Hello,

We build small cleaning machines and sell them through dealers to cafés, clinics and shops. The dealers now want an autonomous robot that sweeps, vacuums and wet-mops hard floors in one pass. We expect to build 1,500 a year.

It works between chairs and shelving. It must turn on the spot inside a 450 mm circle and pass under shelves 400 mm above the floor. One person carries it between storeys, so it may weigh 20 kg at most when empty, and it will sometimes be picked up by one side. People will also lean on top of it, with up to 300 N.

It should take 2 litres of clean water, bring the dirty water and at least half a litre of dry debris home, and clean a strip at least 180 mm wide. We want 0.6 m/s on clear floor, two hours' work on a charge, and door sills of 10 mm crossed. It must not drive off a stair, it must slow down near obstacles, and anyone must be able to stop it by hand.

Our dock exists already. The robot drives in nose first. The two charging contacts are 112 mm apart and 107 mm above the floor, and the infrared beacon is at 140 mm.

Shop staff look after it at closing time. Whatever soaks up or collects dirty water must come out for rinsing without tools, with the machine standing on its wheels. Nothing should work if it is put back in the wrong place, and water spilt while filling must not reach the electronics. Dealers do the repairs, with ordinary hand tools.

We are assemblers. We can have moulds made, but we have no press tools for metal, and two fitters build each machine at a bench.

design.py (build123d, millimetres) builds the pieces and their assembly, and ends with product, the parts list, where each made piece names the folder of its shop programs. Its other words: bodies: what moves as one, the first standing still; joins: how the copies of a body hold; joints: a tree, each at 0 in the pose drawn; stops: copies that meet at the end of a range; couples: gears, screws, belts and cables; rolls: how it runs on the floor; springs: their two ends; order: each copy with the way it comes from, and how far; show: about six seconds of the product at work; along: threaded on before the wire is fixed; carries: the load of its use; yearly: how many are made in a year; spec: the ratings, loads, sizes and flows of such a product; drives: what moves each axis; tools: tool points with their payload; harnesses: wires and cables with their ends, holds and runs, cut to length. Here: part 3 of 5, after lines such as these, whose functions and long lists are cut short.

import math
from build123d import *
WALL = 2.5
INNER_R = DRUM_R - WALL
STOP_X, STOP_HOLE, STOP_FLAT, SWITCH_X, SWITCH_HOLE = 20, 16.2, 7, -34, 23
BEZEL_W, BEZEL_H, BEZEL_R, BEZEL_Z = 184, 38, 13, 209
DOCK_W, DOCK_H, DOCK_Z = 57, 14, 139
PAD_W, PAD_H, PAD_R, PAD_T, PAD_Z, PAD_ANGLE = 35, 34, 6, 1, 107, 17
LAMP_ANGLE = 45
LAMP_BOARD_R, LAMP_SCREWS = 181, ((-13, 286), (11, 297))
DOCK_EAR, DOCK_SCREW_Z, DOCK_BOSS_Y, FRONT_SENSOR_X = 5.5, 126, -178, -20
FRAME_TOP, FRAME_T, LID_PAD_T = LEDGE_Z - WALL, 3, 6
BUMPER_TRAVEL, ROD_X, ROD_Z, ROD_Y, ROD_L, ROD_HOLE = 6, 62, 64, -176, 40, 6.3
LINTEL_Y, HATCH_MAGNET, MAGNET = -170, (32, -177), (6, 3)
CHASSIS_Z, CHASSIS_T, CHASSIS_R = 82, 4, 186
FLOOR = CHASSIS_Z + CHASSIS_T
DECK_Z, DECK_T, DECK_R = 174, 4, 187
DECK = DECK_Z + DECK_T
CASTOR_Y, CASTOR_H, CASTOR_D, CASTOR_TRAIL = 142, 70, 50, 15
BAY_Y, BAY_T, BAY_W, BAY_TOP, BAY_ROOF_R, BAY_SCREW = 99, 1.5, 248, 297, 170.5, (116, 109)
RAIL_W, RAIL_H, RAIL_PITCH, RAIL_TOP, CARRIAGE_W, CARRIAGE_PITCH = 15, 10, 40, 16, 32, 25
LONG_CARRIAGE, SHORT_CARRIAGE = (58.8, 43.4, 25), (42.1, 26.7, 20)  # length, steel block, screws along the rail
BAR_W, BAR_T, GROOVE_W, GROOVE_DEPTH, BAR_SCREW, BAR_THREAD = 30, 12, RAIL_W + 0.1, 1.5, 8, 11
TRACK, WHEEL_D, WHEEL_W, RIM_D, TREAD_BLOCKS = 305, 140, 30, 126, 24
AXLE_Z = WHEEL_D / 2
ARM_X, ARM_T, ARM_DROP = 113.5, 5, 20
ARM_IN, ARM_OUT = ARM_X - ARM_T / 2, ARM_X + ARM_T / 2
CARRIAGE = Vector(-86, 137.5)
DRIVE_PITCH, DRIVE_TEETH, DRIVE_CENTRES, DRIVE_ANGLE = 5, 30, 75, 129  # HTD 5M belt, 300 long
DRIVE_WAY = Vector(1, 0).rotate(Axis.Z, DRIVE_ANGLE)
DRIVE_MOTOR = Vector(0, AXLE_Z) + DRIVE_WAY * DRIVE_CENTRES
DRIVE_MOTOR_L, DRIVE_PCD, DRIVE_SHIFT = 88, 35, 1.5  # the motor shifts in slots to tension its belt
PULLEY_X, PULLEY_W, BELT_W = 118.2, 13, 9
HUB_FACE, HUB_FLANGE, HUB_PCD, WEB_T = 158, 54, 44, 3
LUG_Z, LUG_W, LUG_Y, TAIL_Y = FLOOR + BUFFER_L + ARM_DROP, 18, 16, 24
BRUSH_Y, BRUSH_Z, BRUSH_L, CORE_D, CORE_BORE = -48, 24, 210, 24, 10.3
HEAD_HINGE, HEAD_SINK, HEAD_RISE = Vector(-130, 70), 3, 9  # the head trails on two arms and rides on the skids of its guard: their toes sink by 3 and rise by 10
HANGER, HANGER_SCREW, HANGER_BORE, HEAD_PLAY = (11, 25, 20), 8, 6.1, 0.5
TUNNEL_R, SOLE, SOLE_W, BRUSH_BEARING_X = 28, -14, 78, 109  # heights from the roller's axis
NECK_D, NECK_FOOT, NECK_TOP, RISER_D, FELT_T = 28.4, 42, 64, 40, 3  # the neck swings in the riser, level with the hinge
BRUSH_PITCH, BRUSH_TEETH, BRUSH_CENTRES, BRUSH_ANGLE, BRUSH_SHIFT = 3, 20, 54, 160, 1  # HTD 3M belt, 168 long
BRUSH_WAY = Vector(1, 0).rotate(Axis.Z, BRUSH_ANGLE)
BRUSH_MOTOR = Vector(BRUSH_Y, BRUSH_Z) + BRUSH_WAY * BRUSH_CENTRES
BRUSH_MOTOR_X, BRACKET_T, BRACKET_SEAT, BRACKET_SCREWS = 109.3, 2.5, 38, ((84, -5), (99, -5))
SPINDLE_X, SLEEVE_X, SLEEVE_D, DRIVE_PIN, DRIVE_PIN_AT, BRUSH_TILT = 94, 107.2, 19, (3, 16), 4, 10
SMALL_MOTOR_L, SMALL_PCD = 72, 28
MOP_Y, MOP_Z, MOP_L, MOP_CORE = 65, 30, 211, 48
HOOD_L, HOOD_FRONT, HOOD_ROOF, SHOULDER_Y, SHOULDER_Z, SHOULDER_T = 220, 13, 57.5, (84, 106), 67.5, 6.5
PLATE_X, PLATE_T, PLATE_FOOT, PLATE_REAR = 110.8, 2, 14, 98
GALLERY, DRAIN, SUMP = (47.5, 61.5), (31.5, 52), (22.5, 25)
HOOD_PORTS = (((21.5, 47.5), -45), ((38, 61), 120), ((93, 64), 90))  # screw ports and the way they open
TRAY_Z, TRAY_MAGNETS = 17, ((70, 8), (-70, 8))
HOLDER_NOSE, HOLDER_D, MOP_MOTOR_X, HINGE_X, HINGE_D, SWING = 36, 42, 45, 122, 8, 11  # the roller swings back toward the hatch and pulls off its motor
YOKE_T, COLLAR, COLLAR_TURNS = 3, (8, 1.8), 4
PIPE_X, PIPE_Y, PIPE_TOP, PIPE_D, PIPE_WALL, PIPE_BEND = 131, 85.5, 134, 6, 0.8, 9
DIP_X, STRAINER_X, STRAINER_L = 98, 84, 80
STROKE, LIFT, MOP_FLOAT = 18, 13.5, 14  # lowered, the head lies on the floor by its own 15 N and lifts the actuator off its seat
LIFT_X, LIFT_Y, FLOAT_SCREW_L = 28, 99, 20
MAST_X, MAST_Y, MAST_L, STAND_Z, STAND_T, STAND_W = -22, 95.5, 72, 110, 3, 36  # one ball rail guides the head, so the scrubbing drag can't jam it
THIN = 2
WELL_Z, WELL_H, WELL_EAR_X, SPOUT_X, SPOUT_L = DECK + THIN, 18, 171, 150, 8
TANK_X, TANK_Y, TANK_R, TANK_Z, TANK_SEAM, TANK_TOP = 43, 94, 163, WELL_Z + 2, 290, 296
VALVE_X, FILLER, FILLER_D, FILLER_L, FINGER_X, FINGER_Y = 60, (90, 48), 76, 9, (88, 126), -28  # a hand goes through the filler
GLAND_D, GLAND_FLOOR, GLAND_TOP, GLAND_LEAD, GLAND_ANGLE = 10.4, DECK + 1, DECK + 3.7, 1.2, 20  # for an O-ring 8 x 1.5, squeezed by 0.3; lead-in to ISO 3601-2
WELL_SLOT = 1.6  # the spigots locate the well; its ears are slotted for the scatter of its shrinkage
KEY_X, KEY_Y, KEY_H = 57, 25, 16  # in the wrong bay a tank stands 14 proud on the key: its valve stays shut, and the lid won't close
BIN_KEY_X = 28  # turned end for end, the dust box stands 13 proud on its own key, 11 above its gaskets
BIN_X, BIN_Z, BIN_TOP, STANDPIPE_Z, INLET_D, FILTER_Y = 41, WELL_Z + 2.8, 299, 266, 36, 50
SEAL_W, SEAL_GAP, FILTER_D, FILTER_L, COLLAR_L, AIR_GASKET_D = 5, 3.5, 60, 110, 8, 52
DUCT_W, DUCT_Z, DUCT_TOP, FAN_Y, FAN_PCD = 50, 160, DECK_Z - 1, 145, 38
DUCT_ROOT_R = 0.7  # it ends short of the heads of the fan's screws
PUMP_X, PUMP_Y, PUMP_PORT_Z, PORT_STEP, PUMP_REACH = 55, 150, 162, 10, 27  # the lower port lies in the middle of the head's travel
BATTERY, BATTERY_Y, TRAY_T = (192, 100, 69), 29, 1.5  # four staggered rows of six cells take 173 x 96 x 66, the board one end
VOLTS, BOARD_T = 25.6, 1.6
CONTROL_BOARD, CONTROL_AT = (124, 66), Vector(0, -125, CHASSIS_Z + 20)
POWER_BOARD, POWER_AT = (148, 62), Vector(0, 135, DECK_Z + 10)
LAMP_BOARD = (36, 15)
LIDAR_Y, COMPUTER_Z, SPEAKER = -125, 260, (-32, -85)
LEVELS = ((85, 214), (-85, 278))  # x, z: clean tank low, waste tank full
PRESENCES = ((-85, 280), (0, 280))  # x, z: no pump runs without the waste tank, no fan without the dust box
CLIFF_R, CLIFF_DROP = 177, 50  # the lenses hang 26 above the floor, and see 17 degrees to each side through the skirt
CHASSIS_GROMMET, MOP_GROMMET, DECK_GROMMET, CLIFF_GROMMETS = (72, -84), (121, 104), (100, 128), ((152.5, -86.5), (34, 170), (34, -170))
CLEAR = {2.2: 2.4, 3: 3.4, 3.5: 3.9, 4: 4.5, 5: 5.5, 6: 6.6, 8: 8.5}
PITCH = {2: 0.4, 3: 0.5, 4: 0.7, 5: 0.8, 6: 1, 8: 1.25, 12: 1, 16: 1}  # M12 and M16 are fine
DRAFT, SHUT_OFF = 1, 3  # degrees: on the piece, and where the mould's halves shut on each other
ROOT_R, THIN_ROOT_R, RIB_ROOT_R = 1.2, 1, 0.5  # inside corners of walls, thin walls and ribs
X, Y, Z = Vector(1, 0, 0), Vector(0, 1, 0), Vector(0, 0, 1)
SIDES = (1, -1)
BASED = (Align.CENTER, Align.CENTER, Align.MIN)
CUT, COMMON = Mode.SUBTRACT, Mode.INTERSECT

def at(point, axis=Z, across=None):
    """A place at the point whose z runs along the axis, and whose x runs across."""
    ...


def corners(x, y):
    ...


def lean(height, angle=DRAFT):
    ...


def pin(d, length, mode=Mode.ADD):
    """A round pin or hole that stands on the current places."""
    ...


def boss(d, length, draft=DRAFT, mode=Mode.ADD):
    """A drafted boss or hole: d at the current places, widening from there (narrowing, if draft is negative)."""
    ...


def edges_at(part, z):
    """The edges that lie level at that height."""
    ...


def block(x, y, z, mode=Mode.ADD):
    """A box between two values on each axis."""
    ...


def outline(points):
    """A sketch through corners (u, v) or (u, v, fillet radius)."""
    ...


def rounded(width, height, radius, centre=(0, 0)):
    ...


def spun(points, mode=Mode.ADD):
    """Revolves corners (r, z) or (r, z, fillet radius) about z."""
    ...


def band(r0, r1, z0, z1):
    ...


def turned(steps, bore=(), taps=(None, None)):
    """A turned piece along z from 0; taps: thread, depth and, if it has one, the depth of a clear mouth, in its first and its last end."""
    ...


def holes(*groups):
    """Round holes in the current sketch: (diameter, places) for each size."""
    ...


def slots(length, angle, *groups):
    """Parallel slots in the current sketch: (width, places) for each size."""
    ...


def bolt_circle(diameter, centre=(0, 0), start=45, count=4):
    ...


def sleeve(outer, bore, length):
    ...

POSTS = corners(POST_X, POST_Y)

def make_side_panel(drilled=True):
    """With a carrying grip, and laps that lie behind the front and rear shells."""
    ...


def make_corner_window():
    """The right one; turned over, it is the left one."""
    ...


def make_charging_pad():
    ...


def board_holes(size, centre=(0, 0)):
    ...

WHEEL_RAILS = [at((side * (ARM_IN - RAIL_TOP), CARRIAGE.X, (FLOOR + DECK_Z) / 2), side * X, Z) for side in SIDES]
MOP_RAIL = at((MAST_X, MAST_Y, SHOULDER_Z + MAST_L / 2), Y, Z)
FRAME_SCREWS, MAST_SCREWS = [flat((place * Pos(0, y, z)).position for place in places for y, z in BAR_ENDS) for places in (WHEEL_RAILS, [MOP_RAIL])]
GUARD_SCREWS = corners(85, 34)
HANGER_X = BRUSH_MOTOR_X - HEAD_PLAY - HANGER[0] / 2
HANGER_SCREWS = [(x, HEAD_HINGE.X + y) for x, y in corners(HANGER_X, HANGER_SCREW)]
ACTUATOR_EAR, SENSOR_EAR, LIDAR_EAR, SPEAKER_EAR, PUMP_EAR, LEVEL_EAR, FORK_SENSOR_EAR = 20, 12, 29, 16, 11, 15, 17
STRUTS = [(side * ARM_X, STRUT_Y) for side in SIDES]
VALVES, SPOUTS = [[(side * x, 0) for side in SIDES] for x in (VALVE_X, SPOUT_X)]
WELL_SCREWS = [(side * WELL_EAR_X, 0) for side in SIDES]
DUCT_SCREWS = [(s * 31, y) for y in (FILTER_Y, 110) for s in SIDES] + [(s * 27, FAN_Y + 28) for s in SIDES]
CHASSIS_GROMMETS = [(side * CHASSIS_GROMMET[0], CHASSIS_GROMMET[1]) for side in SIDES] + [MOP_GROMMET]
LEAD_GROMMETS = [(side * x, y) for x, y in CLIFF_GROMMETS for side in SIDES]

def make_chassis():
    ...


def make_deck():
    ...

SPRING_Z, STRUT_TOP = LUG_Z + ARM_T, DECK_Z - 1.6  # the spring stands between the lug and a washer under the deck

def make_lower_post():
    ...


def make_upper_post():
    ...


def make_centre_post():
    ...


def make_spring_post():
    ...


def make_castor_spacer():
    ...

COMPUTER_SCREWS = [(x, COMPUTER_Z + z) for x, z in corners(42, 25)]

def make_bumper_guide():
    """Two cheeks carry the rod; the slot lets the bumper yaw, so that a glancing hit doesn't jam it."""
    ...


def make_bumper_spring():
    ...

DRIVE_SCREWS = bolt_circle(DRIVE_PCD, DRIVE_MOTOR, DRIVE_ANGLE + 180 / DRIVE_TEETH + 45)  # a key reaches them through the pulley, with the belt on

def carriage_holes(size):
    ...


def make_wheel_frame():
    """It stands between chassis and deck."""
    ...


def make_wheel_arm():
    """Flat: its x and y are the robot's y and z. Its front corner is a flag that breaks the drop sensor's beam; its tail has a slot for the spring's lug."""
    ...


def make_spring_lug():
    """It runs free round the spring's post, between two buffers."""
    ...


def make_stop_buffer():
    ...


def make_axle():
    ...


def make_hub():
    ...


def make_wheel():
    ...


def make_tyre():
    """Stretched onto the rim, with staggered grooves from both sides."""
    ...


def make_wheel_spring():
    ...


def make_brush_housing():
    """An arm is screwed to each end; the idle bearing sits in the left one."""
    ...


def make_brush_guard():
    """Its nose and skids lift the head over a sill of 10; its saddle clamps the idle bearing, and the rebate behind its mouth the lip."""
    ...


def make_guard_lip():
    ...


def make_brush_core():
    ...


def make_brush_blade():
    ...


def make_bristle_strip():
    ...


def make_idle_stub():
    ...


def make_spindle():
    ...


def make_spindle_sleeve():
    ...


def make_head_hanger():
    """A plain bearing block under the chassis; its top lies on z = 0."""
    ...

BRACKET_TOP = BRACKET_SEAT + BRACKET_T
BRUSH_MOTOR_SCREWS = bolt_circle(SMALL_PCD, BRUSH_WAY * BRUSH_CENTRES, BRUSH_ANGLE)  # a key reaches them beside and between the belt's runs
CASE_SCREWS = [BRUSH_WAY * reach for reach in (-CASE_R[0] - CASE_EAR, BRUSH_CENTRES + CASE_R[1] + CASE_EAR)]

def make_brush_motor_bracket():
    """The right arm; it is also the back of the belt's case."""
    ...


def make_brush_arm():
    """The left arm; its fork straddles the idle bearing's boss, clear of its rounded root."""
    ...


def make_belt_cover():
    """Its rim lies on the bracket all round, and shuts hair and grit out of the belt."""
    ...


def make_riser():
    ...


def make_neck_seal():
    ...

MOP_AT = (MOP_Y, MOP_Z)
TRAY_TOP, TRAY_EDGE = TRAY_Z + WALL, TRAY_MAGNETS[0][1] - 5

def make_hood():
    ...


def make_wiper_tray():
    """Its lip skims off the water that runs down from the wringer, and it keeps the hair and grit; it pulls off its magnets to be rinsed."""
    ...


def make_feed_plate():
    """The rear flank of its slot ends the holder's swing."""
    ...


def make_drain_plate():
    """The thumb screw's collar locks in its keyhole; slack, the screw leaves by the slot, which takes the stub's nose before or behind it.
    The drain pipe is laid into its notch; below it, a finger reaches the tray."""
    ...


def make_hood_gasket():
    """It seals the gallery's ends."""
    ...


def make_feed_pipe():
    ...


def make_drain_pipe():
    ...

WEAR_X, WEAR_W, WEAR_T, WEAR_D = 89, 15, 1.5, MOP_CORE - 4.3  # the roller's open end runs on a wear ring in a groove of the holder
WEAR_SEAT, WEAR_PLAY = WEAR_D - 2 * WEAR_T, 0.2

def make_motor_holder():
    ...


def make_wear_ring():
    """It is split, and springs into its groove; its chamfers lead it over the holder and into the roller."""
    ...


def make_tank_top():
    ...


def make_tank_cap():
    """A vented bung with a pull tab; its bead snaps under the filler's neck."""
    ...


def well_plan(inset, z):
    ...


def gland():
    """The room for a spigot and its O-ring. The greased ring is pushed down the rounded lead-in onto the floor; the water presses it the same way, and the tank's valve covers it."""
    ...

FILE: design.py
def make_well():
    """It locates the dust box, and keys it and both tanks. Each tank's bay is sealed at its spigot, and drains through the deck into the wheel's opening."""
    with BuildPart() as well:
        extrude(well_plan(-0.3, DECK), WELL_H + THIN, taper=DRAFT)
        with BuildPart(mode=CUT) as bays:
            extrude(well_plan(THIN - lean(WELL_H), WELL_Z + WELL_H), -WELL_H, taper=DRAFT)
            dividers = [outline([(x - 0.9, WELL_Z), (x + 0.9, WELL_Z), (x + 0.6, WELL_Z + KEY_H), (x - 0.6, WELL_Z + KEY_H)]) for x in (TANK_X, -TANK_X)]
            extrude(Plane.XZ * (Sketch() + dividers), TANK_Y, both=True, mode=CUT)
            fillet(bays.edges(Select.NEW).filter_by(lambda edge: abs((edge % 0.5).Z) > 0.9), 1.5 * THIN_ROOT_R)
            fillet(edges_at(bays, WELL_Z), THIN_ROOT_R)
        for side in SIDES:
            extrude(Pos(side * (TANK_X + KEY_X) / 2, KEY_Y, WELL_Z) * rounded(KEY_X - TANK_X, 2, 0.5), KEY_H, taper=DRAFT)
        extrude(Pos((BIN_KEY_X + TANK_X) / 2, -KEY_Y, WELL_Z) * rounded(TANK_X - BIN_KEY_X, 2, 0.5), KEY_H, taper=DRAFT)  # the dust box's key
        with BuildSketch(Plane.XY.offset(DECK)):
            add([rounded(20, 14, 4, (side * (WELL_EAR_X - 4), 0)) for side in SIDES])
            slots(WELL_SLOT, 0, (CLEAR[3], WELL_SCREWS))
        extrude(amount=THIN)
        for x, y in corners(96, 45):  # the tanks stand on ribs
            extrude(Pos(x, y, WELL_Z) * rounded(88, 1.6, 0.5), TANK_Z - WELL_Z, taper=DRAFT)
        with Locations(*[(x, y, DECK) for x, y in VALVES]):
            boss(14.6, GLAND_TOP - DECK, -DRAFT)
        with Locations(*VALVES):
            add(gland(), mode=CUT)
        with Locations(*[at((x, y, WELL_Z), -Z) for x, y in SPOUTS]):
            boss(10, SPOUT_L + THIN, -DRAFT)
            boss(6.4, SPOUT_L + THIN, -DRAFT, CUT)
        for d, places in ((AIR_GASKET_D + 2, [(0, BRUSH_Y), (0, FILTER_Y)]), (12.4, [(0, 0)])):
            with Locations(*[(*p, DECK) for p in places]):
                pin(d, THIN, CUT)
    return well.part


def bin_plan(inset):
    return Pos(0, 0, BIN_TOP) * rounded(2 * (BIN_X - inset), 2 * (TANK_Y - inset), 12 - inset)


def bin_room(inset):
    with BuildPart() as room:
        extrude(bin_plan(inset), BIN_Z + inset - BIN_TOP, taper=DRAFT)
        fillet(room.edges().group_by(Axis.Z)[0], 5 - inset)
        extrude(Pos(BIN_KEY_X + 8, -KEY_Y, BIN_Z) * rounded(24 + 2 * inset, 6 + 2 * inset, 2 + inset), KEY_H + inset, taper=DRAFT, mode=CUT)  # groove for its key
    return room.part


BIN_PIPES = ((BRUSH_Y, INLET_D, STANDPIPE_Z), (0, 17.2, BIN_TOP), (FILTER_Y, 30, BIN_Z + 12))  # y, bore, top: inlet, sleeve round the post, filter seat


def make_dust_box():
    with BuildPart() as box:
        add(bin_room(0))
        add(bin_room(THIN), mode=CUT)
        for y, bore, top in BIN_PIPES:
            with Locations((0, y, BIN_Z)):
                boss(bore + 2 * THIN, top - BIN_Z, -DRAFT)
                boss(bore, top - BIN_Z, -DRAFT, CUT)
        floor = box.faces().filter_by(Plane.XY).sort_by(Axis.Z)[1]
        fillet([wire.edge() for wire in floor.inner_wires()], THIN_ROOT_R)
    return box.part


def make_dust_box_cover():
    with BuildPart() as cover:
        extrude(bin_plan(0), THIN)
        extrude(bin_plan(THIN + SEAL_GAP), -7, taper=DRAFT)
        extrude(bin_plan(THIN + SEAL_GAP + 1.6), -7, taper=-DRAFT, mode=CUT)
        for side in SIDES:
            extrude(Pos(0, side * 55, BIN_TOP + THIN) * rounded(1.6, 44, 0.6), 4, taper=DRAFT)
        with Locations((0, 0, BIN_TOP)):
            pin(13, THIN, CUT)
    return cover.part


def make_cover_seal():
    """Bonded round the cover's spigot; it seals and grips in the box."""
    with BuildPart() as seal:
        with BuildSketch():
            add(Pos(0, 0, -BIN_TOP) * bin_plan(THIN + SEAL_GAP - SEAL_W + 0.1))
            add(Pos(0, 0, -BIN_TOP) * bin_plan(THIN + SEAL_GAP + 0.1), mode=CUT)
        extrude(amount=SEAL_W)
    return seal.part


def duct_plan(width, z=0):
    return Pos(0, (FILTER_Y + FAN_Y) / 2, z) * rounded(width, FAN_Y - FILTER_Y + width, width / 2 - 1)


def duct_flange():
    with BuildSketch() as flange:
        add(duct_plan(DUCT_W + 8))
        add(rounded(64, 45, 5, (0, FAN_Y + 10.5)))
        with Locations(*DUCT_SCREWS[:4]):
            Circle(5)
        holes((CLEAR[3], DUCT_SCREWS))
        add(duct_plan(DUCT_W - 2 * THIN), mode=CUT)
    return flange.sketch


FAN_SCREWS = bolt_circle(FAN_PCD, (0, 0), -90, 3)


def make_air_duct():
    """A channel under the deck from the filter to the fan."""
    with BuildPart() as duct:
        extrude(duct_plan(DUCT_W, DUCT_TOP), DUCT_Z - DUCT_TOP, taper=DRAFT)
        fillet(edges_at(duct, DUCT_Z), DUCT_ROOT_R + THIN)
        extrude(Pos(0, 0, DUCT_TOP - THIN) * duct_flange(), THIN, dir=Z)
        fillet(duct.edges(Select.NEW).group_by(Axis.Z)[0], THIN_ROOT_R)
        with Locations(*[(x, y, DUCT_TOP) for x, y in DUCT_SCREWS]):  # they bear on the deck and set the gasket's squeeze
            pin(6.4, DECK_Z - DUCT_TOP)
            pin(CLEAR[3], DECK_Z - DUCT_TOP, CUT)
        extrude(duct_plan(DUCT_W - 2 * THIN, DUCT_TOP), DUCT_Z + THIN - DUCT_TOP, taper=DRAFT, mode=CUT)
        fillet(edges_at(duct, DUCT_Z + THIN), DUCT_ROOT_R)
        with Locations((0, FAN_Y, DUCT_Z)):
            pin(28, THIN, CUT)
            with Locations(*FAN_SCREWS):
                pin(CLEAR[3], THIN, CUT)
    return duct.part


def make_duct_gasket():
    with BuildPart() as gasket:
        with BuildSketch():
            add(duct_plan(DUCT_W + 5))
            add(duct_plan(DUCT_W - 2 * THIN), mode=CUT)
        extrude(amount=1.5)
    return gasket.part


def make_air_gasket():
    """It seals from the deck straight to the dust box."""
    return sleeve(AIR_GASKET_D, INLET_D, 7)


def make_lid_pad():
    return sleeve(50, 16, LID_PAD_T)


def make_battery_pad():
    with BuildPart() as pad:
        extrude(rounded(12, 80, 2), 2)
    return pad.part


# ---------------------------------------------------------------- boards

LAMP_HOLES = [(s * math.dist(*LAMP_SCREWS) / 2, 0) for s in SIDES]


def board(size, places, d):
    with BuildPart() as pcb:
        with BuildSketch():
            Rectangle(*size)
            holes((d, places))
        extrude(amount=BOARD_T)
    return pcb.part


def make_control_board():
    return board(CONTROL_BOARD, board_holes(CONTROL_BOARD), 3.2)


def make_power_board():
    return board(POWER_BOARD, board_holes(POWER_BOARD), 3.2)


def make_lamp_board():
    return board(LAMP_BOARD, LAMP_HOLES, 2.7)


# ---------------------------------------------------------------- bought units


def gear_motor(d, length, spigot, circle):
    """Gearbox and motor behind z = 0."""
    with BuildPart() as motor:
        spun([(4.05, 2.5), (spigot / 2, 2.5), (spigot / 2, 0), (d / 2, 0, 0.6), (d / 2, 4 - d), (d / 2 - 0.5, 4 - d), (d / 2 - 0.5, -length, 2), (0, -length), (0, -12), (4.05, -12)])
        with Locations(*bolt_circle(circle, (0, 0, -7))):
            pin(3, 7, CUT)
    return motor.part


def motor_shaft(length):
    with BuildPart() as shaft:
        spun([(0, -12), (4, -12), (4, length - 0.5), (3.5, length), (0, length)])
        block((3, 5), (-4, 4), (length - 14, length), CUT)
    return shaft.part


def tooth(pitch):
    """HTD sizes: land inside the pitch line, tooth radius, back outside it."""
    return {5: (0.57, 1.5, 1.17), 3: (0.38, 0.9, 0.8)}[pitch]


def pulley(pitch, teeth, bore, screw, windows=()):
    land, groove, back = tooth(pitch)
    r = teeth * pitch / (2 * math.pi) - land
    with BuildPart() as wheel:
        with BuildSketch():
            Circle(r)
            with PolarLocations(r - 0.4 * groove, teeth):
                Circle(groove + 0.05, mode=CUT)
        extrude(amount=PULLEY_W)
        with Locations((0, 0, 0), (0, 0, PULLEY_W - 1.2)):
            pin(round(2 * (r + land + back) + 1), 1.2)
        pin(bore, PULLEY_W, CUT)
        with Locations(at((0, 0, PULLEY_W / 2), X)):
            pin(screw, r, CUT)
        for place in windows:
            with Locations(place):
                pin(4.5, PULLEY_W, CUT)
    return wheel.part


def belt(pitch, teeth, centres):
    """Round two like pulleys, at the origin and along x."""
    land, groove, back = tooth(pitch)
    r = teeth * pitch / (2 * math.pi)
    ring = r - land - 0.4 * groove
    arc = [Vector(0, ring).rotate(Axis.Z, 360 * k / teeth) for k in range(teeth // 2 + 1)]
    runs = [(k * pitch, s * ring) for k in range(1, centres // pitch) for s in SIDES]
    with BuildPart() as loop:
        with BuildSketch():
            with Locations((centres / 2, 0)):
                SlotCenterToCenter(centres, 2 * (r + back))
                SlotCenterToCenter(centres, 2 * (r - land), mode=CUT)
            with Locations(*arc, *[Vector(centres, 0) - p for p in arc], *runs):
                Circle(groove - 0.05)
        extrude(amount=BELT_W / 2, both=True)
    return loop.part


def make_castor_head():
    with BuildPart() as head:
        spun([(0, -11), (6, -11), (6, -4), (18, -4), (18, 0, 2), (4, 0), (4, 25), (0, 25)])
    return head.part


def make_castor_fork():
    """It trails toward +y."""
    axle = CASTOR_D / 2 - CASTOR_H
    with BuildPart() as fork:
        extrude(Plane.YZ * outline([(-12, -10), (12, -10), (CASTOR_TRAIL + 9, axle - 7, 6), (CASTOR_TRAIL - 5, axle - 7, 6)]), 13, both=True)
        block((-11, 11), (-30, 40), (-60, -12), CUT)
        spun(band(0, 18, -12, -4.2))
        Cylinder(6.05, 40, mode=CUT)
        with Locations((0, CASTOR_TRAIL, axle)):
            Cylinder(3, 29, rotation=(0, 90, 0))
    return fork.part


def make_castor_wheel():
    half = [(3.05, 10.8), (7, 10.8), (7, 6), (18, 6), (18, 9), (CASTOR_D / 2, 9, 4)]
    with BuildPart() as wheel:
        spun(half + [(r, -z, *rest) for r, z, *rest in half[::-1]])
    return wheel.part


def ears(reach, width, thickness, thread):
    """A flange along x with a screw hole at each end."""
    with BuildPart() as flange:
        with BuildSketch():
            SlotCenterToCenter(2 * reach, width)
            holes((CLEAR[thread], [(s * reach, 0) for s in SIDES]))
        extrude(amount=thickness)
    return flange.part


def socket(place, pins, family="PH"):
    """The mouth of a JST socket: place is its middle, the way out and the way along its pins."""
    pitch, ends, height, depth = {"PH": (2, 2, 4.7, 4.6), "XH": (2.5, 2.5, 5.9, 5.1)}[family]
    with Locations(at(*place)):
        Box(pins * pitch + ends, height, 2 * depth, mode=CUT)


CLIFF_SOCKET, CORNER_SOCKET, LEVEL_SOCKET, DOCK_SOCKET = (9 * Z, Z, X), (36 * Z, Z, X), (9 * Z, Z, X), ((0, 12, 5), Z, X)
LIDAR_SOCKET = ((20, 11.5, 13), X.rotate(Axis.Z, 30), Z)
COMPUTER_SOCKETS = (((-50, -15, 10), -X, Y), ((50, -15, 10), X, Y), ((-32, -33, 10), -Y, X))  # supply and serial link, lidar, speaker


def rail_section(play=0):
    side, waist = RAIL_W / 2 + play, RAIL_W / 2 - 1.2 + play
    half = [(side, 0), (side, 4.5), (waist, 5.8), (waist, 6.8), (side, 8), (side, RAIL_H - 0.5 + play), (side - 0.5, RAIL_H + play)]
    return Plane.YZ * outline(half + [(-y, z) for y, z in half[::-1]])


RAIL_HOLES = [(s * RAIL_PITCH / 2, 0) for s in SIDES]


def ball_rail(length):
    with BuildPart() as rail:
        extrude(rail_section(), length / 2, both=True)
        with Locations(*RAIL_HOLES):
            pin(4, 7, CUT)
    return rail.part


def carriage(size):
    """A steel block between two end caps."""
    length, steel, pitch = size
    with BuildPart() as slider:
        block((-steel / 2, steel / 2), (-CARRIAGE_W / 2, CARRIAGE_W / 2), (4, RAIL_TOP))
        block((-length / 2, length / 2), (0.5 - CARRIAGE_W / 2, CARRIAGE_W / 2 - 0.5), (4, RAIL_TOP - 0.6))
        extrude(rail_section(0.05), length, both=True, mode=CUT)
        with Locations(*[(x, y, RAIL_TOP - 4) for x, y in carriage_holes(size)]):
            pin(3, 4, CUT)
    return slider.part


def make_lift_actuator():
    with BuildPart() as actuator:
        add(ears(ACTUATOR_EAR, 12, FLOAT_SCREW_L - MOP_FLOAT, 6))
        spun([(0, 0), (14, 0), (14, 32), (12.5, 32), (12.5, 56, 2), (0, 56)])
        pin(8.1, 30, CUT)
    return actuator.part


def make_lift_rod():
    return turned([(5, SHOULDER_T), (8, FLOOR + 14 - SHOULDER_Z)])


def make_battery():
    with BuildPart() as battery:
        Box(*BATTERY, align=BASED)
        fillet(battery.edges(), 3)
    return battery.part


ELBOW_Z, ELBOW_REACH, VALVE_PORT_Z, VALVE_REACH = PIPE_TOP + 5.5, 12, DECK_Z - 8, 22


def barb(point, way, length):
    """A hose barb without its ridges."""
    with Locations(at(point, way, Z)):
        pin(6, length)
        pin(4, length, CUT)


def make_hose_clip():
    """An ear clamp, drawn with the wall of the hose that it squeezes."""
    with BuildPart() as clamp:
        add(sleeve(8.8, 6, 5))
        block((4, 6.4), (-2, 2), (0, 5))
    return clamp.part


def pump():
    """It hangs from z = 0; the upper port leads to its tank, the lower one to the wet head."""
    with BuildPart() as body:
        spun([(0, 0), (18, 0), (18, -26, 2), (14, -26), (14, -68, 2), (0, -68)])
        for step in (0, PORT_STEP):
            barb((0, -5, PUMP_PORT_Z - step - DECK_Z), -Y, PUMP_REACH - 5)
        with Locations((0, 0, PUMP_PORT_Z - PORT_STEP / 2 - DECK_Z)):
            Cylinder(7, PORT_STEP + 5, mode=CUT)
        with Locations(*[(s * PUMP_EAR, 0, -7) for s in SIDES]):
            pin(3, 7, CUT)
    return body.part


def make_pipe_elbow():
    with BuildPart() as elbow:
        spun([(PIPE_D / 2, -16), (5.5, -16), (5.5, 4.5, 2), (0, 4.5), (0, 2.2), (2.2, 2.2), (2.2, -5.5), (PIPE_D / 2, -5.5)])
        barb((3, 0, 0), X, ELBOW_REACH - 3)
        with Locations(at((0, 0, 0), X)):
            pin(4, 4, CUT)
    return elbow.part


def make_tank_socket():
    """Its spigot pushes the tank's valve open."""
    with BuildPart() as socket:
        with BuildSketch():
            RegularPolygon(8.5, 6, major_radius=False)
        extrude(amount=-13)
        spun([(0, 0), (6, 0), (6, DECK_T - 0.1), (4, DECK_T - 0.1), (4, 17), (3.2, 18), (0, 18)])
        barb((0, 0, VALVE_PORT_Z - DECK_Z), Y, VALVE_REACH)
        with Locations((0, 0, -10.5)):
            pin(5, 29, CUT)
    return socket.part


def make_tank_valve():
    with BuildPart() as valve:
        spun([(4.8, 0), (7, 0), (7, 8), (6, 9), (6, 20), (0, 20), (0, 14), (4.05, 14), (4.05, 0.8)])
        with Locations((0, 0, 11.8)):
            Cylinder(2, 14, rotation=(0, 90, 0), mode=CUT)
    return valve.part


def make_strainer():
    """Its mesh is drawn as rows of holes."""
    with BuildPart() as strainer:
        spun([(PIPE_D / 2, 0), (5, 0), (5, STRAINER_L, 1), (0, STRAINER_L), (0, STRAINER_L - 1), (4.4, STRAINER_L - 1), (4.4, 7), (2.2, 7), (2.2, 6), (PIPE_D / 2, 6)])
        with Locations(*[at((0, 0, z), way) for z in range(10, STRAINER_L - 2, 6) for way in (X, Y)]):
            Cylinder(2.1, 12, mode=CUT)
    return strainer.part


def make_filter():
    """Its top is closed; its pleats aren't drawn."""
    with BuildPart() as cartridge:
        pin(FILTER_D, FILTER_L - COLLAR_L)
        pin(36, FILTER_L - COLLAR_L - 3, CUT)
    return cartridge.part


def make_fan():
    """It hangs from z = 0, draws from above and blows toward +y."""
    with BuildPart() as fan:
        spun([(14, 0), (35, 0, 3), (35, -26, 3), (19, -26), (19, -48, 2), (0, -48), (0, -34), (2.55, -34), (2.55, -23), (32.5, -23), (32.5, -7), (14, -7)])
        block((-20, 20), (20, 40), (-21, -9), CUT)
        with Locations(*[p - Z * 6 for p in FAN_SCREWS]):
            pin(3, 6, CUT)
    return fan.part


def make_impeller():
    with BuildPart() as impeller:
        spun([(0, -34), (2.5, -34), (2.5, -22), (29, -22), (29, -20.5), (6, -20.5), (0, -14)])
        with BuildSketch(Plane.XY.offset(-20.5)):
            with PolarLocations(20, 9):
                Rectangle(18, 1.2, rotation=45)
        extrude(amount=12.5)
    return impeller.part


def make_lidar_base():
    with BuildPart() as base:
        add(ears(LIDAR_EAR, 8, 3, 3))
        spun([(0, 0), (23, 0), (23, 21, 2), (4.05, 21), (4.05, 10), (0, 10)])
        socket(LIDAR_SOCKET, 4)
    return base.part


def make_lidar_head():
    with BuildPart() as head:
        spun([(0, 10), (4, 10), (4, 21.5), (20, 21.5), (20, 40, 3), (0, 40)])
        with Locations(*[at((s * 7, -14, BEZEL_Z - DECK), -Y) for s in SIDES]):
            pin(10, 8, CUT)
    return head.part


def make_computer():
    """A fanless module; its back lies on z = 0."""
    with BuildPart() as computer:
        extrude(rounded(100, 66, 4), 28)
        with Locations((0, 0, 28)), GridLocations(8, 1, 11, 1):
            Box(5, 70, 16, mode=CUT)
        with Locations(*[(x, z - COMPUTER_Z) for x, z in COMPUTER_SCREWS]):
            pin(3, 7, CUT)
        for place, pins, family in zip(COMPUTER_SOCKETS, (4, 4, 2), ("XH", "PH", "PH")):
            socket(place, pins, family)
    return computer.part


def make_speaker():
    with BuildPart() as speaker:
        add(ears(SPEAKER_EAR, 8, 3, 3))
        extrude(rounded(24, 44, 4), 13)
        extrude(Pos(0, 0, 12) * rounded(18, 36, 8), 1, mode=CUT)
    return speaker.part


def wall_sensor():
    """The housing of the level and presence sensors."""
    with BuildPart() as sensor:
        extrude(rounded(38, 22, 4), 9)
        with Locations((0, 0, -5.5)):
            pin(18, 5.5)
        with Locations(*[(s * LEVEL_EAR, 0) for s in SIDES]):
            pin(3, 7, CUT)
        socket(LEVEL_SOCKET, 3)
    return sensor.part


def make_cliff_sensor():
    with BuildPart() as sensor:
        pin(15, 9)
        extrude(rounded(8, 18, 3.5, (0, 5 - SENSOR_EAR)), 2)
        spun([(0, -3), (3.5, -3), (3.5, -3.8), (5, -3.8), (5, 0), (0, 0)])
        with Locations((0, -SENSOR_EAR)):
            pin(CLEAR[3], 2, CUT)
        socket(CLIFF_SOCKET, 3)
    return sensor.part


def make_cliff_standoff():
    flats, thread_d, stud = 5.5, 3, 6
    undercut = 1.5 * PITCH[thread_d]
    with BuildPart() as standoff:
        pin(1.18 * flats, CLIFF_DROP)
        chamfer(standoff.edges().filter_by(GeomType.CIRCLE), 0.08 * flats)
        with BuildSketch():
            RegularPolygon(flats / 2, 6, major_radius=False, rotation=30)
        extrude(amount=CLIFF_DROP, mode=COMMON)
        with Locations((0, 0, CLIFF_DROP - stud)):
            pin(thread_d, stud, CUT)
        with Locations((0, 0, -stud)):
            pin(thread_d - 1.3 * PITCH[thread_d], stud)
            pin(thread_d, stud - undercut)
        chamfer(standoff.edges().group_by(Axis.Z)[0], 0.6 * PITCH[thread_d])
    return standoff.part


def make_corner_sensor():
    with BuildPart() as sensor:
        add(ears(SENSOR_EAR, 8, 2, 3))
        extrude(rounded(16, 14, 2), 36)
        with Locations(*[at((0, -6, z), -Y) for z in (13, 28)]):
            pin(8, 2, CUT)
        socket(CORNER_SOCKET, 3)
    return sensor.part


def window_sensor():
    """The housing of dock receiver and front sensor: its ears lie on z = 0, and it looks toward -z."""
    eye = DOCK_Z - DOCK_SCREW_Z
    with BuildPart() as sensor:
        add(ears(DOCK_EAR, 8, 2, 3))
        block((-DOCK_EAR, DOCK_EAR), (3, eye), (0, 2))
        extrude(Pos(0, eye, -8) * rounded(18, 16, 2), 13)
        with Locations((0, eye, -8)):
            pin(6, 0.5, CUT)
        socket(DOCK_SOCKET, 4)
    return sensor.part

def fork_sensor():
    """A fork light barrier: for a wheel arm's flag, or for the head of a bumper rod, which breaks it after 2 mm of travel."""
    with BuildPart() as sensor:
        add(ears(FORK_SENSOR_EAR, 7, 2, 3))
        extrude(rounded(27, 7, 1), CHASSIS_Z - ROD_Z + 4)
        block((-7.5, 7.5), (-4, 4), (CHASSIS_Z - ROD_Z - 8, CHASSIS_Z), CUT)
    return sensor.part


def make_stop_button():
    with BuildPart() as button:
        spun([(0, 5), (10, 5, 1), (10, 0), (8, 0), (8, -12), (7.5, -12), (7.5, -28), (0, -28)])
        block((-8, 8), (-8, -STOP_FLAT), (-28, 0), CUT)
        for x in (-4, 4):
            block((x - 0.25, x + 0.25), (-1.4, 1.4), (-34, -28))
    return button.part


def make_stop_head():
    with BuildPart() as head:
        spun([(0, 5), (6, 5), (6, 13), (15, 13), (15, 26, 4), (0, 27)])
    return head.part


def make_main_switch():
    with BuildPart() as switch:
        spun([(0, 2.2), (13, 2.2, 1), (13, 0), (11.4, 0), (11.4, -17), (0, -17)])
        extrude(Plane.YZ * outline([(-8, 2), (8, 2), (8, 5), (0, 3.5), (-8, 3)]), 7, both=True)
        for side in SIDES:
            extrude(Plane.XZ * outline([(side * 11, -WALL), (side * 11.9, -WALL), (side * 11, -9)]), 2, both=True)
            block((side * 3.5 - 0.4, side * 3.5 + 0.4), (-3.15, 3.15), (-25, -17))
    return switch.part


def grommet(hole, bore, panel):
    with BuildPart() as ring:
        r = hole / 2
        spun([(bore / 2, -2, 1), (r - 0.3, -2), (r + 1.2, -0.5), (r + 1.2, 0), (r, 0), (r, panel), (r + 2, panel), (r + 2, panel + 2, 1), (bore / 2, panel + 2, 1)])
    return ring.part


def make_tie_mount():
    with BuildPart() as mount:
        extrude(rounded(12.5, 12.5, 1), 1.2)
        extrude(rounded(7, 7, 1), 3.6)
        block((-5, 5), (-1.6, 1.6), (1.2, 2.6), CUT)
        block((-1.6, 1.6), (-5, 5), (1.2, 2.6), CUT)
    return mount.part


# ---------------------------------------------------------------- standard parts


def hex_socket(flats, top, depth):
    with BuildSketch(Plane.XY.offset(top - depth)) as key:
        RegularPolygon(flats / 2, 6, major_radius=False)
    extrude(key.sketch, depth + 1, mode=CUT)


def shank(d, length, top=0):
    return [(0, -length), (0.38 * d, -length), (d / 2, 0.12 * d - length), (d / 2, top)]


def button_screw(d, length):
    """ISO 7380"""
    head, high, flats = {3: (5.7, 1.65, 2), 4: (7.6, 2.2, 2.5), 5: (9.5, 2.75, 3), 6: (10.5, 3.3, 4)}[d]
    with BuildPart() as screw:
        spun(shank(d, length) + [(head / 2, 0), (head / 2, 0.25 * high), (0.3 * head, high, 0.5 * d), (0, high)])
        hex_socket(flats, high, 0.7 * high)
    return screw.part


def flanged_screw(d, length):
    """ISO 7380-2"""
    across, high = {3: (6.9, 0.7), 4: (9.4, 0.8)}[d]
    with BuildPart() as screw:
        add(button_screw(d, length))
        spun(band(d / 2, across / 2, 0, high))
    return screw.part


def sunk_screw(d, length):
    """ISO 10642"""
    with BuildPart() as screw:
        spun(shank(d, length, -0.62 * d) + [(1.12 * d, 0), (0, 0)])
        hex_socket(0.625 * d, 0, 0.45 * d)
    return screw.part


def tapping_screw(d, length):
    with BuildPart() as screw:
        spun([(0, -length), (0.1 * d, -length), (d / 2, 0.8 * d - length), (d / 2, 0), (0.95 * d, 0), (0.95 * d, 0.83 * d, 0.4 * d), (0, 0.83 * d)])
        with Locations((0, 0, 0.83 * d)):
            Box(d, 0.22 * d, d, mode=CUT)
            Box(0.22 * d, d, d, mode=CUT)
    return screw.part


def set_screw(d, length):
    """ISO 4026"""
    with BuildPart() as screw:
        spun(shank(d, length) + [(0, 0)])
        hex_socket(d / 2, 0, d / 2)
    return screw.part


def make_thumb_screw():
    with BuildPart() as screw:
        spun(shank(4, 10, -COLLAR[1]) + [(COLLAR[0] / 2 - 0.6, -COLLAR[1]), (COLLAR[0] / 2, 0.6 - COLLAR[1]), (COLLAR[0] / 2, 0), (8, 0, 0.4), (8, 3.5, 0.4), (0, 3.5)])
    return screw.part


def shoulder_screw(length):
    """ISO 7379, 6 with M5; its shoulder bears on z = 0."""
    with BuildPart() as screw:
        spun(shank(5, 9.5) + [(3, 0), (3, length), (5, length), (5, length + 4.5, 0.4), (0, length + 4.5)])
        hex_socket(3, length + 4.5, 2.5)
    return screw.part


def nut(d, flats, height, collar=0):
    with BuildPart() as part:
        with BuildSketch():
            RegularPolygon(flats / 2, 6, major_radius=False)
        extrude(amount=height)
        pin(flats - 0.8, height + collar)
        pin(d, height + collar, CUT)
    return part.part


def make_clinch_nut():
    with BuildPart() as part:
        spun([(2.5, -0.9), (3.2, -0.9), (3.2, 0), (4.35, 0), (4.35, 2), (2.5, 2)])
    return part.part


def make_spigot_seal():
    with BuildPart() as ring:
        Torus(4.75, 0.75)
    return ring.part


def make_magnet():
    with BuildPart() as magnet:
        pin(*MAGNET)
        chamfer(magnet.edges().filter_by(GeomType.CIRCLE), 0.2)
    return magnet.part


def insert(d, length):
    with BuildPart() as brass:
        spun(band(d / 2, d / 2 + 0.5, -length, 0))
    return brass.part


def make_pad_stud():
    """ISO 13918 PT"""
    with BuildPart() as stud:
        spun(shank(4, 12, -1) + [(2.75, -1), (2.75, 0), (0, 0)])
    return stud.part


# ---------------------------------------------------------------- assembly


def outward(side, x, place, across=Y):
    """On an axis across the robot through (y, z), pointing to that side."""
    return at((side * x, *tuple(place)[:2]), side * X, across)


def inward(side, x, place):
    return at((side * x, *tuple(place)[:2]), -side * X)


def above(places, z):
    return [Pos(*tuple(p)[:2], z) for p in places]


def below(places, z):
    return [at((*tuple(p)[:2], z), -Z) for p in places]


def set_on(place, reach):
    return place * at((reach, 0, PULLEY_W / 2), X)


AXLE_AT, BRUSH_AT = (0, AXLE_Z), (BRUSH_Y, BRUSH_Z)
DRIVE_RUN, BRUSH_RUN = [Vector(0, way.X, way.Y) for way in (DRIVE_WAY, BRUSH_WAY)]
KEY_WAY = (-DRIVE_RUN).rotate(Axis.X, 180 / DRIVE_TEETH)  # the motor pulley's screw faces the gap between the belt's runs
MOTOR_PULLEYS, HUB_PULLEYS = [[outward(s, PULLEY_X, place, way) for s in SIDES] for place, way in ((DRIVE_MOTOR, KEY_WAY), (AXLE_AT, DRIVE_RUN.cross(X)))]
BRUSH_KEY_WAYS = [s * BRUSH_RUN for s in SIDES]
BRUSH_PULLEYS = [outward(1, PULLEY_X, place, way) for place, way in zip((BRUSH_AT, BRUSH_MOTOR), BRUSH_KEY_WAYS)]
HUB_BEARINGS = [outward(s, HUB_FACE - back, AXLE_AT) for s in SIDES for back in (16, 8)]
BRUSH_BEARINGS = [outward(s, x, BRUSH_AT) for s, x in ((1, SLEEVE_X), (1, SLEEVE_X + 5), (-1, BRUSH_BEARING_X))]
MOP_BEARING = inward(-1, MOP_L / 2 + 2, MOP_AT)
BRUSH_HEAD = Pos(0, BRUSH_Y, BRUSH_Z)
CASTORS = [(0, -CASTOR_Y), (0, CASTOR_Y)]
PADS = [Rot(0, 0, s * PAD_ANGLE) * Pos(0, 0, PAD_Z) for s in SIDES]
PAD_WASHER_R = INNER_R - 0.1
PAD_NUT_R = (PAD_WASHER_R - 1.6, PAD_WASHER_R - 5.7)  # a ring terminal lies between the nuts
(U0, V0), (U1, V1) = LAMP_SCREWS
LAMP_BOARDS = [Rot(0, 0, s * LAMP_ANGLE) * at((s * (U0 + U1) / 2, BOARD_T - LAMP_BOARD_R, (V0 + V1) / 2), -Y, (s * (U1 - U0), 0, V1 - V0)) for s in SIDES]
WHEEL_CARRIAGES, MOP_CARRIAGE = [outward(s, ARM_IN - RAIL_TOP, CARRIAGE, Z) for s in SIDES], at((MAST_X, MAST_Y, STAND_Z), Y, Z)
BAYS = [Rot(0, 0, -90), Rot(0, 0, 90)]
HOSE_CLIPS = ([at((s * VALVE_X, VALVE_REACH - 9, VALVE_PORT_Z), Y, s * X) for s in SIDES]
              + [at((s * PUMP_X, PUMP_Y - PUMP_REACH + 2.5, PUMP_PORT_Z - step), Y, s * X) for s in SIDES for step in (0, PORT_STEP)]
              + [at((s * (PIPE_X - ELBOW_REACH + 1), PIPE_Y, ELBOW_Z), s * X, Z) for s in SIDES])
LIDAR, COMPUTER = Pos(0, LIDAR_Y, DECK), at((0, -BAY_Y - BAY_T, COMPUTER_Z), -Y)
RECEIVER, FRONT_SENSOR = [at((x, DOCK_BOSS_Y, DOCK_SCREW_Z), Y, -X) for x in (0, FRONT_SENSOR_X)]
LEVEL_PLACES, PRESENCE_PLACES = [[at((x, s * (BAY_Y + BAY_T), z), s * Y) for x, z in places] for s, places in ((-1, LEVELS), (1, PRESENCES))]
HINGE = Vector(HINGE_X, *MOP_AT)
TIES = {  # self-adhesive mounts: the copy that each sticks on, and its place, with x along the wires
    "trunk front": ("Deck-1", at((-36, -78, DECK_Z), -Z, Y - X)),
    "trunk middle": ("Deck-1", at((-86, -5, DECK_Z), -Z, Y)),
    "trunk rear": ("Deck-1", at((-92, 80, DECK_Z), -Z, Y)),
    "right bay": ("Front bay cover-1", at((100, -BAY_Y - BAY_T, 245), -Y, Z)),
    "left bay": ("Front bay cover-1", at((-100, -BAY_Y - BAY_T, 220), -Y, Z)),
    "right rear": ("Rear bay cover-1", at((92, BAY_Y + BAY_T, 222), Y, Z - X)),
    "left rear": ("Rear bay cover-1", at((-80, BAY_Y + BAY_T, 208), Y, Z + X)),
    "mop": ("Rear bay cover-1", at((104, BAY_Y + BAY_T, 238), Y, Z - X)),
    "trunk end": ("Rear bay cover-1", at((-104, BAY_Y + BAY_T, 238), Y, Z + X)),
    "right deck": ("Deck-1", at((66, -DECK_GROMMET[1], DECK_Z), -Z, X)),
    "left deck": ("Deck-1", at((-66, -DECK_GROMMET[1], DECK_Z), -Z, -X)),
    "speaker deck": ("Deck-1", at((-76, -106, DECK_Z), -Z, -X - Y)),
    "speaker bay": ("Front bay cover-1", at((-62, -BAY_Y - BAY_T, 200), -Y, X)),
    "right floor": ("Chassis-1", at((88, -120, FLOOR), Z, X)),
    "left floor": ("Chassis-1", at((-88, -120, FLOOR), Z, -X)),
    "right tail": ("Chassis-1", at((74, 142, FLOOR), Z, X - Y / 2)),
    "left tail": ("Chassis-1", at((-74, 142, FLOOR), Z, -X - Y / 2)),
    "battery": ("Rear bay cover-1", at((-92, BAY_Y + BAY_T, 222), Y, Z + X)),
}

if __name__ == "__main__":
    m3x6, m3x8, m3x10, m3x14 = [button_screw(3, length) for length in (6, 8, 10, 14)]
    m4x6, m4x8, m4x10 = [button_screw(4, length) for length in (6, 8, 10)]
    m5x20, m6x12, sunk_m3x8, sunk_m4x12, sunk_m4x16 = button_screw(5, 20), button_screw(6, 12), sunk_screw(3, 8), sunk_screw(4, 12), sunk_screw(4, 16)
    st22, st29, st35, flanged_m3x6 = tapping_screw(2.2, 6.5), tapping_screw(2.9, 9.5), tapping_screw(3.5, 16), flanged_screw(3, 6)
    side_panel, corner_window, charging_pad = make_side_panel(), make_corner_window(), make_charging_pad()
    lower_post, upper_post, spring_post, castor_spacer = make_lower_post(), make_upper_post(), make_spring_post(), make_castor_spacer()
    wheel_frame, wheel_arm, spring_lug, axle, hub = make_wheel_frame(), make_wheel_arm(), make_spring_lug(), make_axle(), make_hub()
    wheel, tyre, wheel_spring, stop_buffer = make_wheel(), make_tyre(), make_wheel_spring(), make_stop_buffer()
    bumper_guide, bumper_spring, brush_blade, head_hanger, hood_gasket = make_bumper_guide(), make_bumper_spring(), make_brush_blade(), make_head_hanger(), make_hood_gasket()
    magnet, tank_top, tank_cap, air_gasket, lamp_board = make_magnet(), make_tank_top(), make_tank_cap(), make_air_gasket(), make_lamp_board()
    drive_motor, drive_belt = gear_motor(42, DRIVE_MOTOR_L, 25, DRIVE_PCD), belt(DRIVE_PITCH, DRIVE_TEETH, DRIVE_CENTRES)
    motor_pulley, hub_pulley = pulley(DRIVE_PITCH, DRIVE_TEETH, 8, 4, bolt_circle(DRIVE_PCD)), pulley(DRIVE_PITCH, DRIVE_TEETH, 30, 4)
    brush_pulley, small_motor = pulley(BRUSH_PITCH, BRUSH_TEETH, 8, 3), gear_motor(36, SMALL_MOTOR_L, 19, SMALL_PCD)
    bristle_strip, cliff_sensor, tie_mount = make_bristle_strip(), make_cliff_sensor(), make_tie_mount()

    assembly = Compound(children=[
        Pos(0, 0, CHASSIS_Z) * make_chassis(),  # Chassis-1
        Pos(0, 0, DECK_Z) * make_deck(),  # Deck-1
        *[p * lower_post for p in above(POSTS, FLOOR)],  # Lower post
        *[p * upper_post for p in above(POSTS, DECK - 12)],  # Upper post
        Pos(0, 0, DECK) * make_centre_post(),  # Centre post-1
        *[p * button_screw(5, 14) for p in below(POSTS, CHASSIS_Z) + below([(0, 0)], DECK_Z)],  # Post screw
        *[p * grommet(20, 15, CHASSIS_T) for p in above(CHASSIS_GROMMETS, CHASSIS_Z)],  # Chassis grommet
        *[p * grommet(24, 20, DECK_T) for p in above(corners(*DECK_GROMMET), DECK_Z)],  # Deck grommet
        *[p * grommet(12, 9, CHASSIS_T) for p in above(LEAD_GROMMETS, CHASSIS_Z)],  # Lead grommet

        *[p * castor_spacer for p in above(CASTORS, CASTOR_H)],  # Castor spacer
        *[p * make_castor_head() for p in above(CASTORS, CASTOR_H)],  # Castor head
        *[p * make_castor_fork() for p in above(CASTORS, CASTOR_H)],  # Castor fork
        *[at((x, y + CASTOR_TRAIL, CASTOR_D / 2), X) * make_castor_wheel() for x, y in CASTORS],  # Castor wheel
        *[p * nut(8, 13, 6, 2) for p in above(CASTORS, FLOOR)],  # Castor nut

        *[p * wheel_frame for p in WHEEL_RAILS],  # Wheel frame
        *[p * sunk_m4x12 for p in below(FRAME_SCREWS, CHASSIS_Z) + above(FRAME_SCREWS, DECK)],  # Frame screw
        *[p * ball_rail(DECK_Z - FLOOR - 2) for p in WHEEL_RAILS],  # Wheel rail
        *[p * carriage(LONG_CARRIAGE) for p in WHEEL_CARRIAGES],  # Wheel carriage
        *[p * hole * sunk_m4x16 for p in WHEEL_RAILS + [MOP_RAIL] for hole in below(RAIL_HOLES, GROOVE_DEPTH - BAR_T)],  # Rail screw
        *[p * hole * m3x8 for p in WHEEL_CARRIAGES for hole in above(carriage_holes(LONG_CARRIAGE), RAIL_TOP + ARM_T)],  # Arm screw
        *[at((s * ARM_X - ARM_T / 2, 0, 0), X) * wheel_arm for s in SIDES],  # Wheel arm
        *[p * spring_lug for p in above(STRUTS, LUG_Z)],  # Spring lug
        *[p * spring_post for p in above(STRUTS, FLOOR)],  # Spring post
        *[p * sunk_m4x12 for p in below(STRUTS, CHASSIS_Z)],  # Spring post screw
        *[p * sleeve(16, 6.4, 1.6) for p in above(STRUTS, STRUT_TOP)],  # Spring washer
        *[p * m6x12 for p in above(STRUTS, DECK_Z)],  # Washer screw
        *[Pos(x, y, z) * stop_buffer for x, y in STRUTS for z in (FLOOR, SPRING_Z)],  # Stop buffer
        *[p * wheel_spring for p in above(STRUTS, SPRING_Z)],  # Wheel spring
        *[outward(s, ARM_IN + 0.3, AXLE_AT) * axle for s in SIDES],  # Axle
        *[way(s, x, AXLE_AT) * sleeve(16, 6.4, 1.6) for s in SIDES for way, x in ((inward, ARM_IN), (outward, HUB_FACE))],  # Axle washer
        *[way(s, x, AXLE_AT) * m6x12 for s in SIDES for way, x in ((inward, ARM_IN - 1.6), (outward, HUB_FACE + 1.6))],  # Axle screw
        *[outward(s, PULLEY_X, AXLE_AT) * hub for s in SIDES],  # Hub
        *[outward(s, PULLEY_X, AXLE_AT) * sleeve(24, 16, 4) for s in SIDES],  # Hub seal
        *[p * sleeve(28, 17.7, 8) for p in HUB_BEARINGS],  # Hub bearing outer
        *[p * sleeve(17.1, 12, 8) for p in HUB_BEARINGS],  # Hub bearing inner
        *[outward(s, TRACK / 2, AXLE_AT) * wheel for s in SIDES],  # Wheel
        *[outward(s, TRACK / 2, AXLE_AT) * tyre for s in SIDES],  # Tyre
        *[outward(s, HUB_FACE + WEB_T, p) * m4x10 for s in SIDES for p in bolt_circle(HUB_PCD, AXLE_AT)],  # Wheel screw
        *[outward(s, ARM_IN, DRIVE_MOTOR, KEY_WAY) * drive_motor for s in SIDES],  # Drive motor
        *[outward(s, ARM_IN, DRIVE_MOTOR, KEY_WAY) * motor_shaft(20) for s in SIDES],  # Drive shaft
        *[outward(s, ARM_OUT, p) * m3x10 for s in SIDES for p in DRIVE_SCREWS],  # Drive motor screw
        *[p * motor_pulley for p in MOTOR_PULLEYS],  # Motor pulley
        *[set_on(p, 13) * set_screw(4, 10) for p in MOTOR_PULLEYS],  # Motor pulley screw
        *[p * hub_pulley for p in HUB_PULLEYS],  # Hub pulley
        *[set_on(p, 20) * set_screw(4, 5) for p in HUB_PULLEYS],  # Hub pulley screw
        *[outward(s, PULLEY_X + PULLEY_W / 2, AXLE_AT, DRIVE_RUN) * drive_belt for s in SIDES],  # Drive belt

        BRUSH_HEAD * make_brush_housing(),  # Brush housing-1
        BRUSH_HEAD * make_brush_guard(),  # Brush guard-1
        outward(1, 0, BRUSH_AT) * make_guard_lip(),  # Guard lip-1
        *[BRUSH_HEAD * p * insert(3, 6) for p in below(GUARD_SCREWS, SOLE)],  # Guard insert
        *[BRUSH_HEAD * p * sunk_m3x8 for p in below(GUARD_SCREWS, SOLE - WALL)],  # Guard screw
        *[Pos(s * HANGER_X, HEAD_HINGE.X, CHASSIS_Z) * head_hanger for s in SIDES],  # Head hanger
        *[p * button_screw(3, 25) for p in below(HANGER_SCREWS, CHASSIS_Z - HANGER[2])],  # Hanger screw
        *[inward(s, BRUSH_MOTOR_X, HEAD_HINGE) * shoulder_screw(HANGER[0] + 2 * HEAD_PLAY) for s in SIDES],  # Hinge screw
        *[outward(s, BRUSH_MOTOR_X + BRACKET_T, HEAD_HINGE) * nut(5, 8, 4.7, 1.5) for s in SIDES],  # Hinge nut
        outward(1, 0, BRUSH_AT, Y + Z) * make_brush_core(),  # Brush core-1
        *[outward(1, 0, BRUSH_AT, s * (Y + Z)) * brush_blade for s in SIDES],  # Brush blade
        *[outward(1, 0, BRUSH_AT, s * (Z - Y)) * bristle_strip for s in SIDES],  # Bristle strip
        outward(1, SPINDLE_X, BRUSH_AT, Z) * make_spindle(),  # Spindle-1
        Pos(SPINDLE_X + DRIVE_PIN_AT, BRUSH_Y, BRUSH_Z - DRIVE_PIN[1] / 2) * turned([DRIVE_PIN]),  # Drive pin-1
        outward(1, SLEEVE_X, BRUSH_AT) * make_spindle_sleeve(),  # Spindle sleeve-1
        outward(-1, BRUSH_L / 2 - 16, BRUSH_AT) * make_idle_stub(),  # Idle stub-1
        *[p * sleeve(16, 11, 5) for p in BRUSH_BEARINGS],  # Brush bearing outer
        *[p * sleeve(10.6, 8, 5) for p in BRUSH_BEARINGS],  # Brush bearing inner
        BRUSH_HEAD * make_brush_motor_bracket(),  # Brush motor bracket-1
        BRUSH_HEAD * make_brush_arm(),  # Brush arm-1
        *[BRUSH_HEAD * Pos(s * x, y, BRACKET_TOP) * tapping_screw(3.5, 9.5) for s in SIDES for x, y in BRACKET_SCREWS],  # Bracket screw
        outward(1, BRUSH_MOTOR_X, BRUSH_MOTOR, BRUSH_RUN.rotate(Axis.X, 45)) * small_motor,  # Brush motor-1
        outward(1, BRUSH_MOTOR_X, BRUSH_MOTOR, BRUSH_KEY_WAYS[1]) * motor_shaft(22),  # Brush shaft-1
        *[BRUSH_HEAD * outward(1, BRUSH_MOTOR_X + BRACKET_T, p) * m3x8 for p in BRUSH_MOTOR_SCREWS],  # Brush motor screw
        *[p * brush_pulley for p in BRUSH_PULLEYS],  # Brush pulley
        *[set_on(p, reach) * set_screw(3, 3) for p, reach in zip(BRUSH_PULLEYS, (7, 6))],  # Brush pulley screw
        outward(1, PULLEY_X + PULLEY_W / 2, BRUSH_AT, BRUSH_RUN) * belt(BRUSH_PITCH, BRUSH_TEETH, BRUSH_CENTRES),  # Brush belt-1
        outward(1, BRUSH_MOTOR_X + BRACKET_T, BRUSH_AT) * make_belt_cover(),  # Belt cover-1
        *[BRUSH_HEAD * outward(1, BRUSH_MOTOR_X + BRACKET_T + WALL, p) * flanged_screw(3, 5) for p in CASE_SCREWS],  # Belt cover screw
        Pos(0, BRUSH_Y, CHASSIS_Z) * make_riser(),  # Riser-1
        Pos(0, BRUSH_Y, CHASSIS_Z - FELT_T) * make_neck_seal(),  # Neck seal-1

        Location() * make_hood(),  # Hood-1
        Location() * make_wiper_tray(),  # Wiper tray-1
        *[p * magnet for p in above(TRAY_MAGNETS, TRAY_TOP) + below(TRAY_MAGNETS, TRAY_TOP)],  # Tray magnet
        *[at((s * (HOOD_L / 2 + 0.4) - 0.5, 0, 0), X) * hood_gasket for s in SIDES],  # Hood gasket
        at((PLATE_X, 0, 0), X) * make_feed_plate(),  # Feed plate-1
        at((-PLATE_X - PLATE_T, 0, 0), X) * make_drain_plate(),  # Drain plate-1
        *[outward(s, PLATE_X + PLATE_T, p) * st35 for s in SIDES for p, way in HOOD_PORTS],  # Hood screw
        Location() * make_feed_pipe(),  # Feed pipe-1
        Location() * make_drain_pipe(),  # Drain pipe-1
        outward(1, -STRAINER_X, SUMP) * make_strainer(),  # Strainer-1
        outward(1, HOLDER_NOSE, MOP_AT, Z) * make_motor_holder(),  # Motor holder-1
        outward(1, WEAR_X + WEAR_PLAY / 2, MOP_AT, Y) * make_wear_ring(),  # Wear ring-1
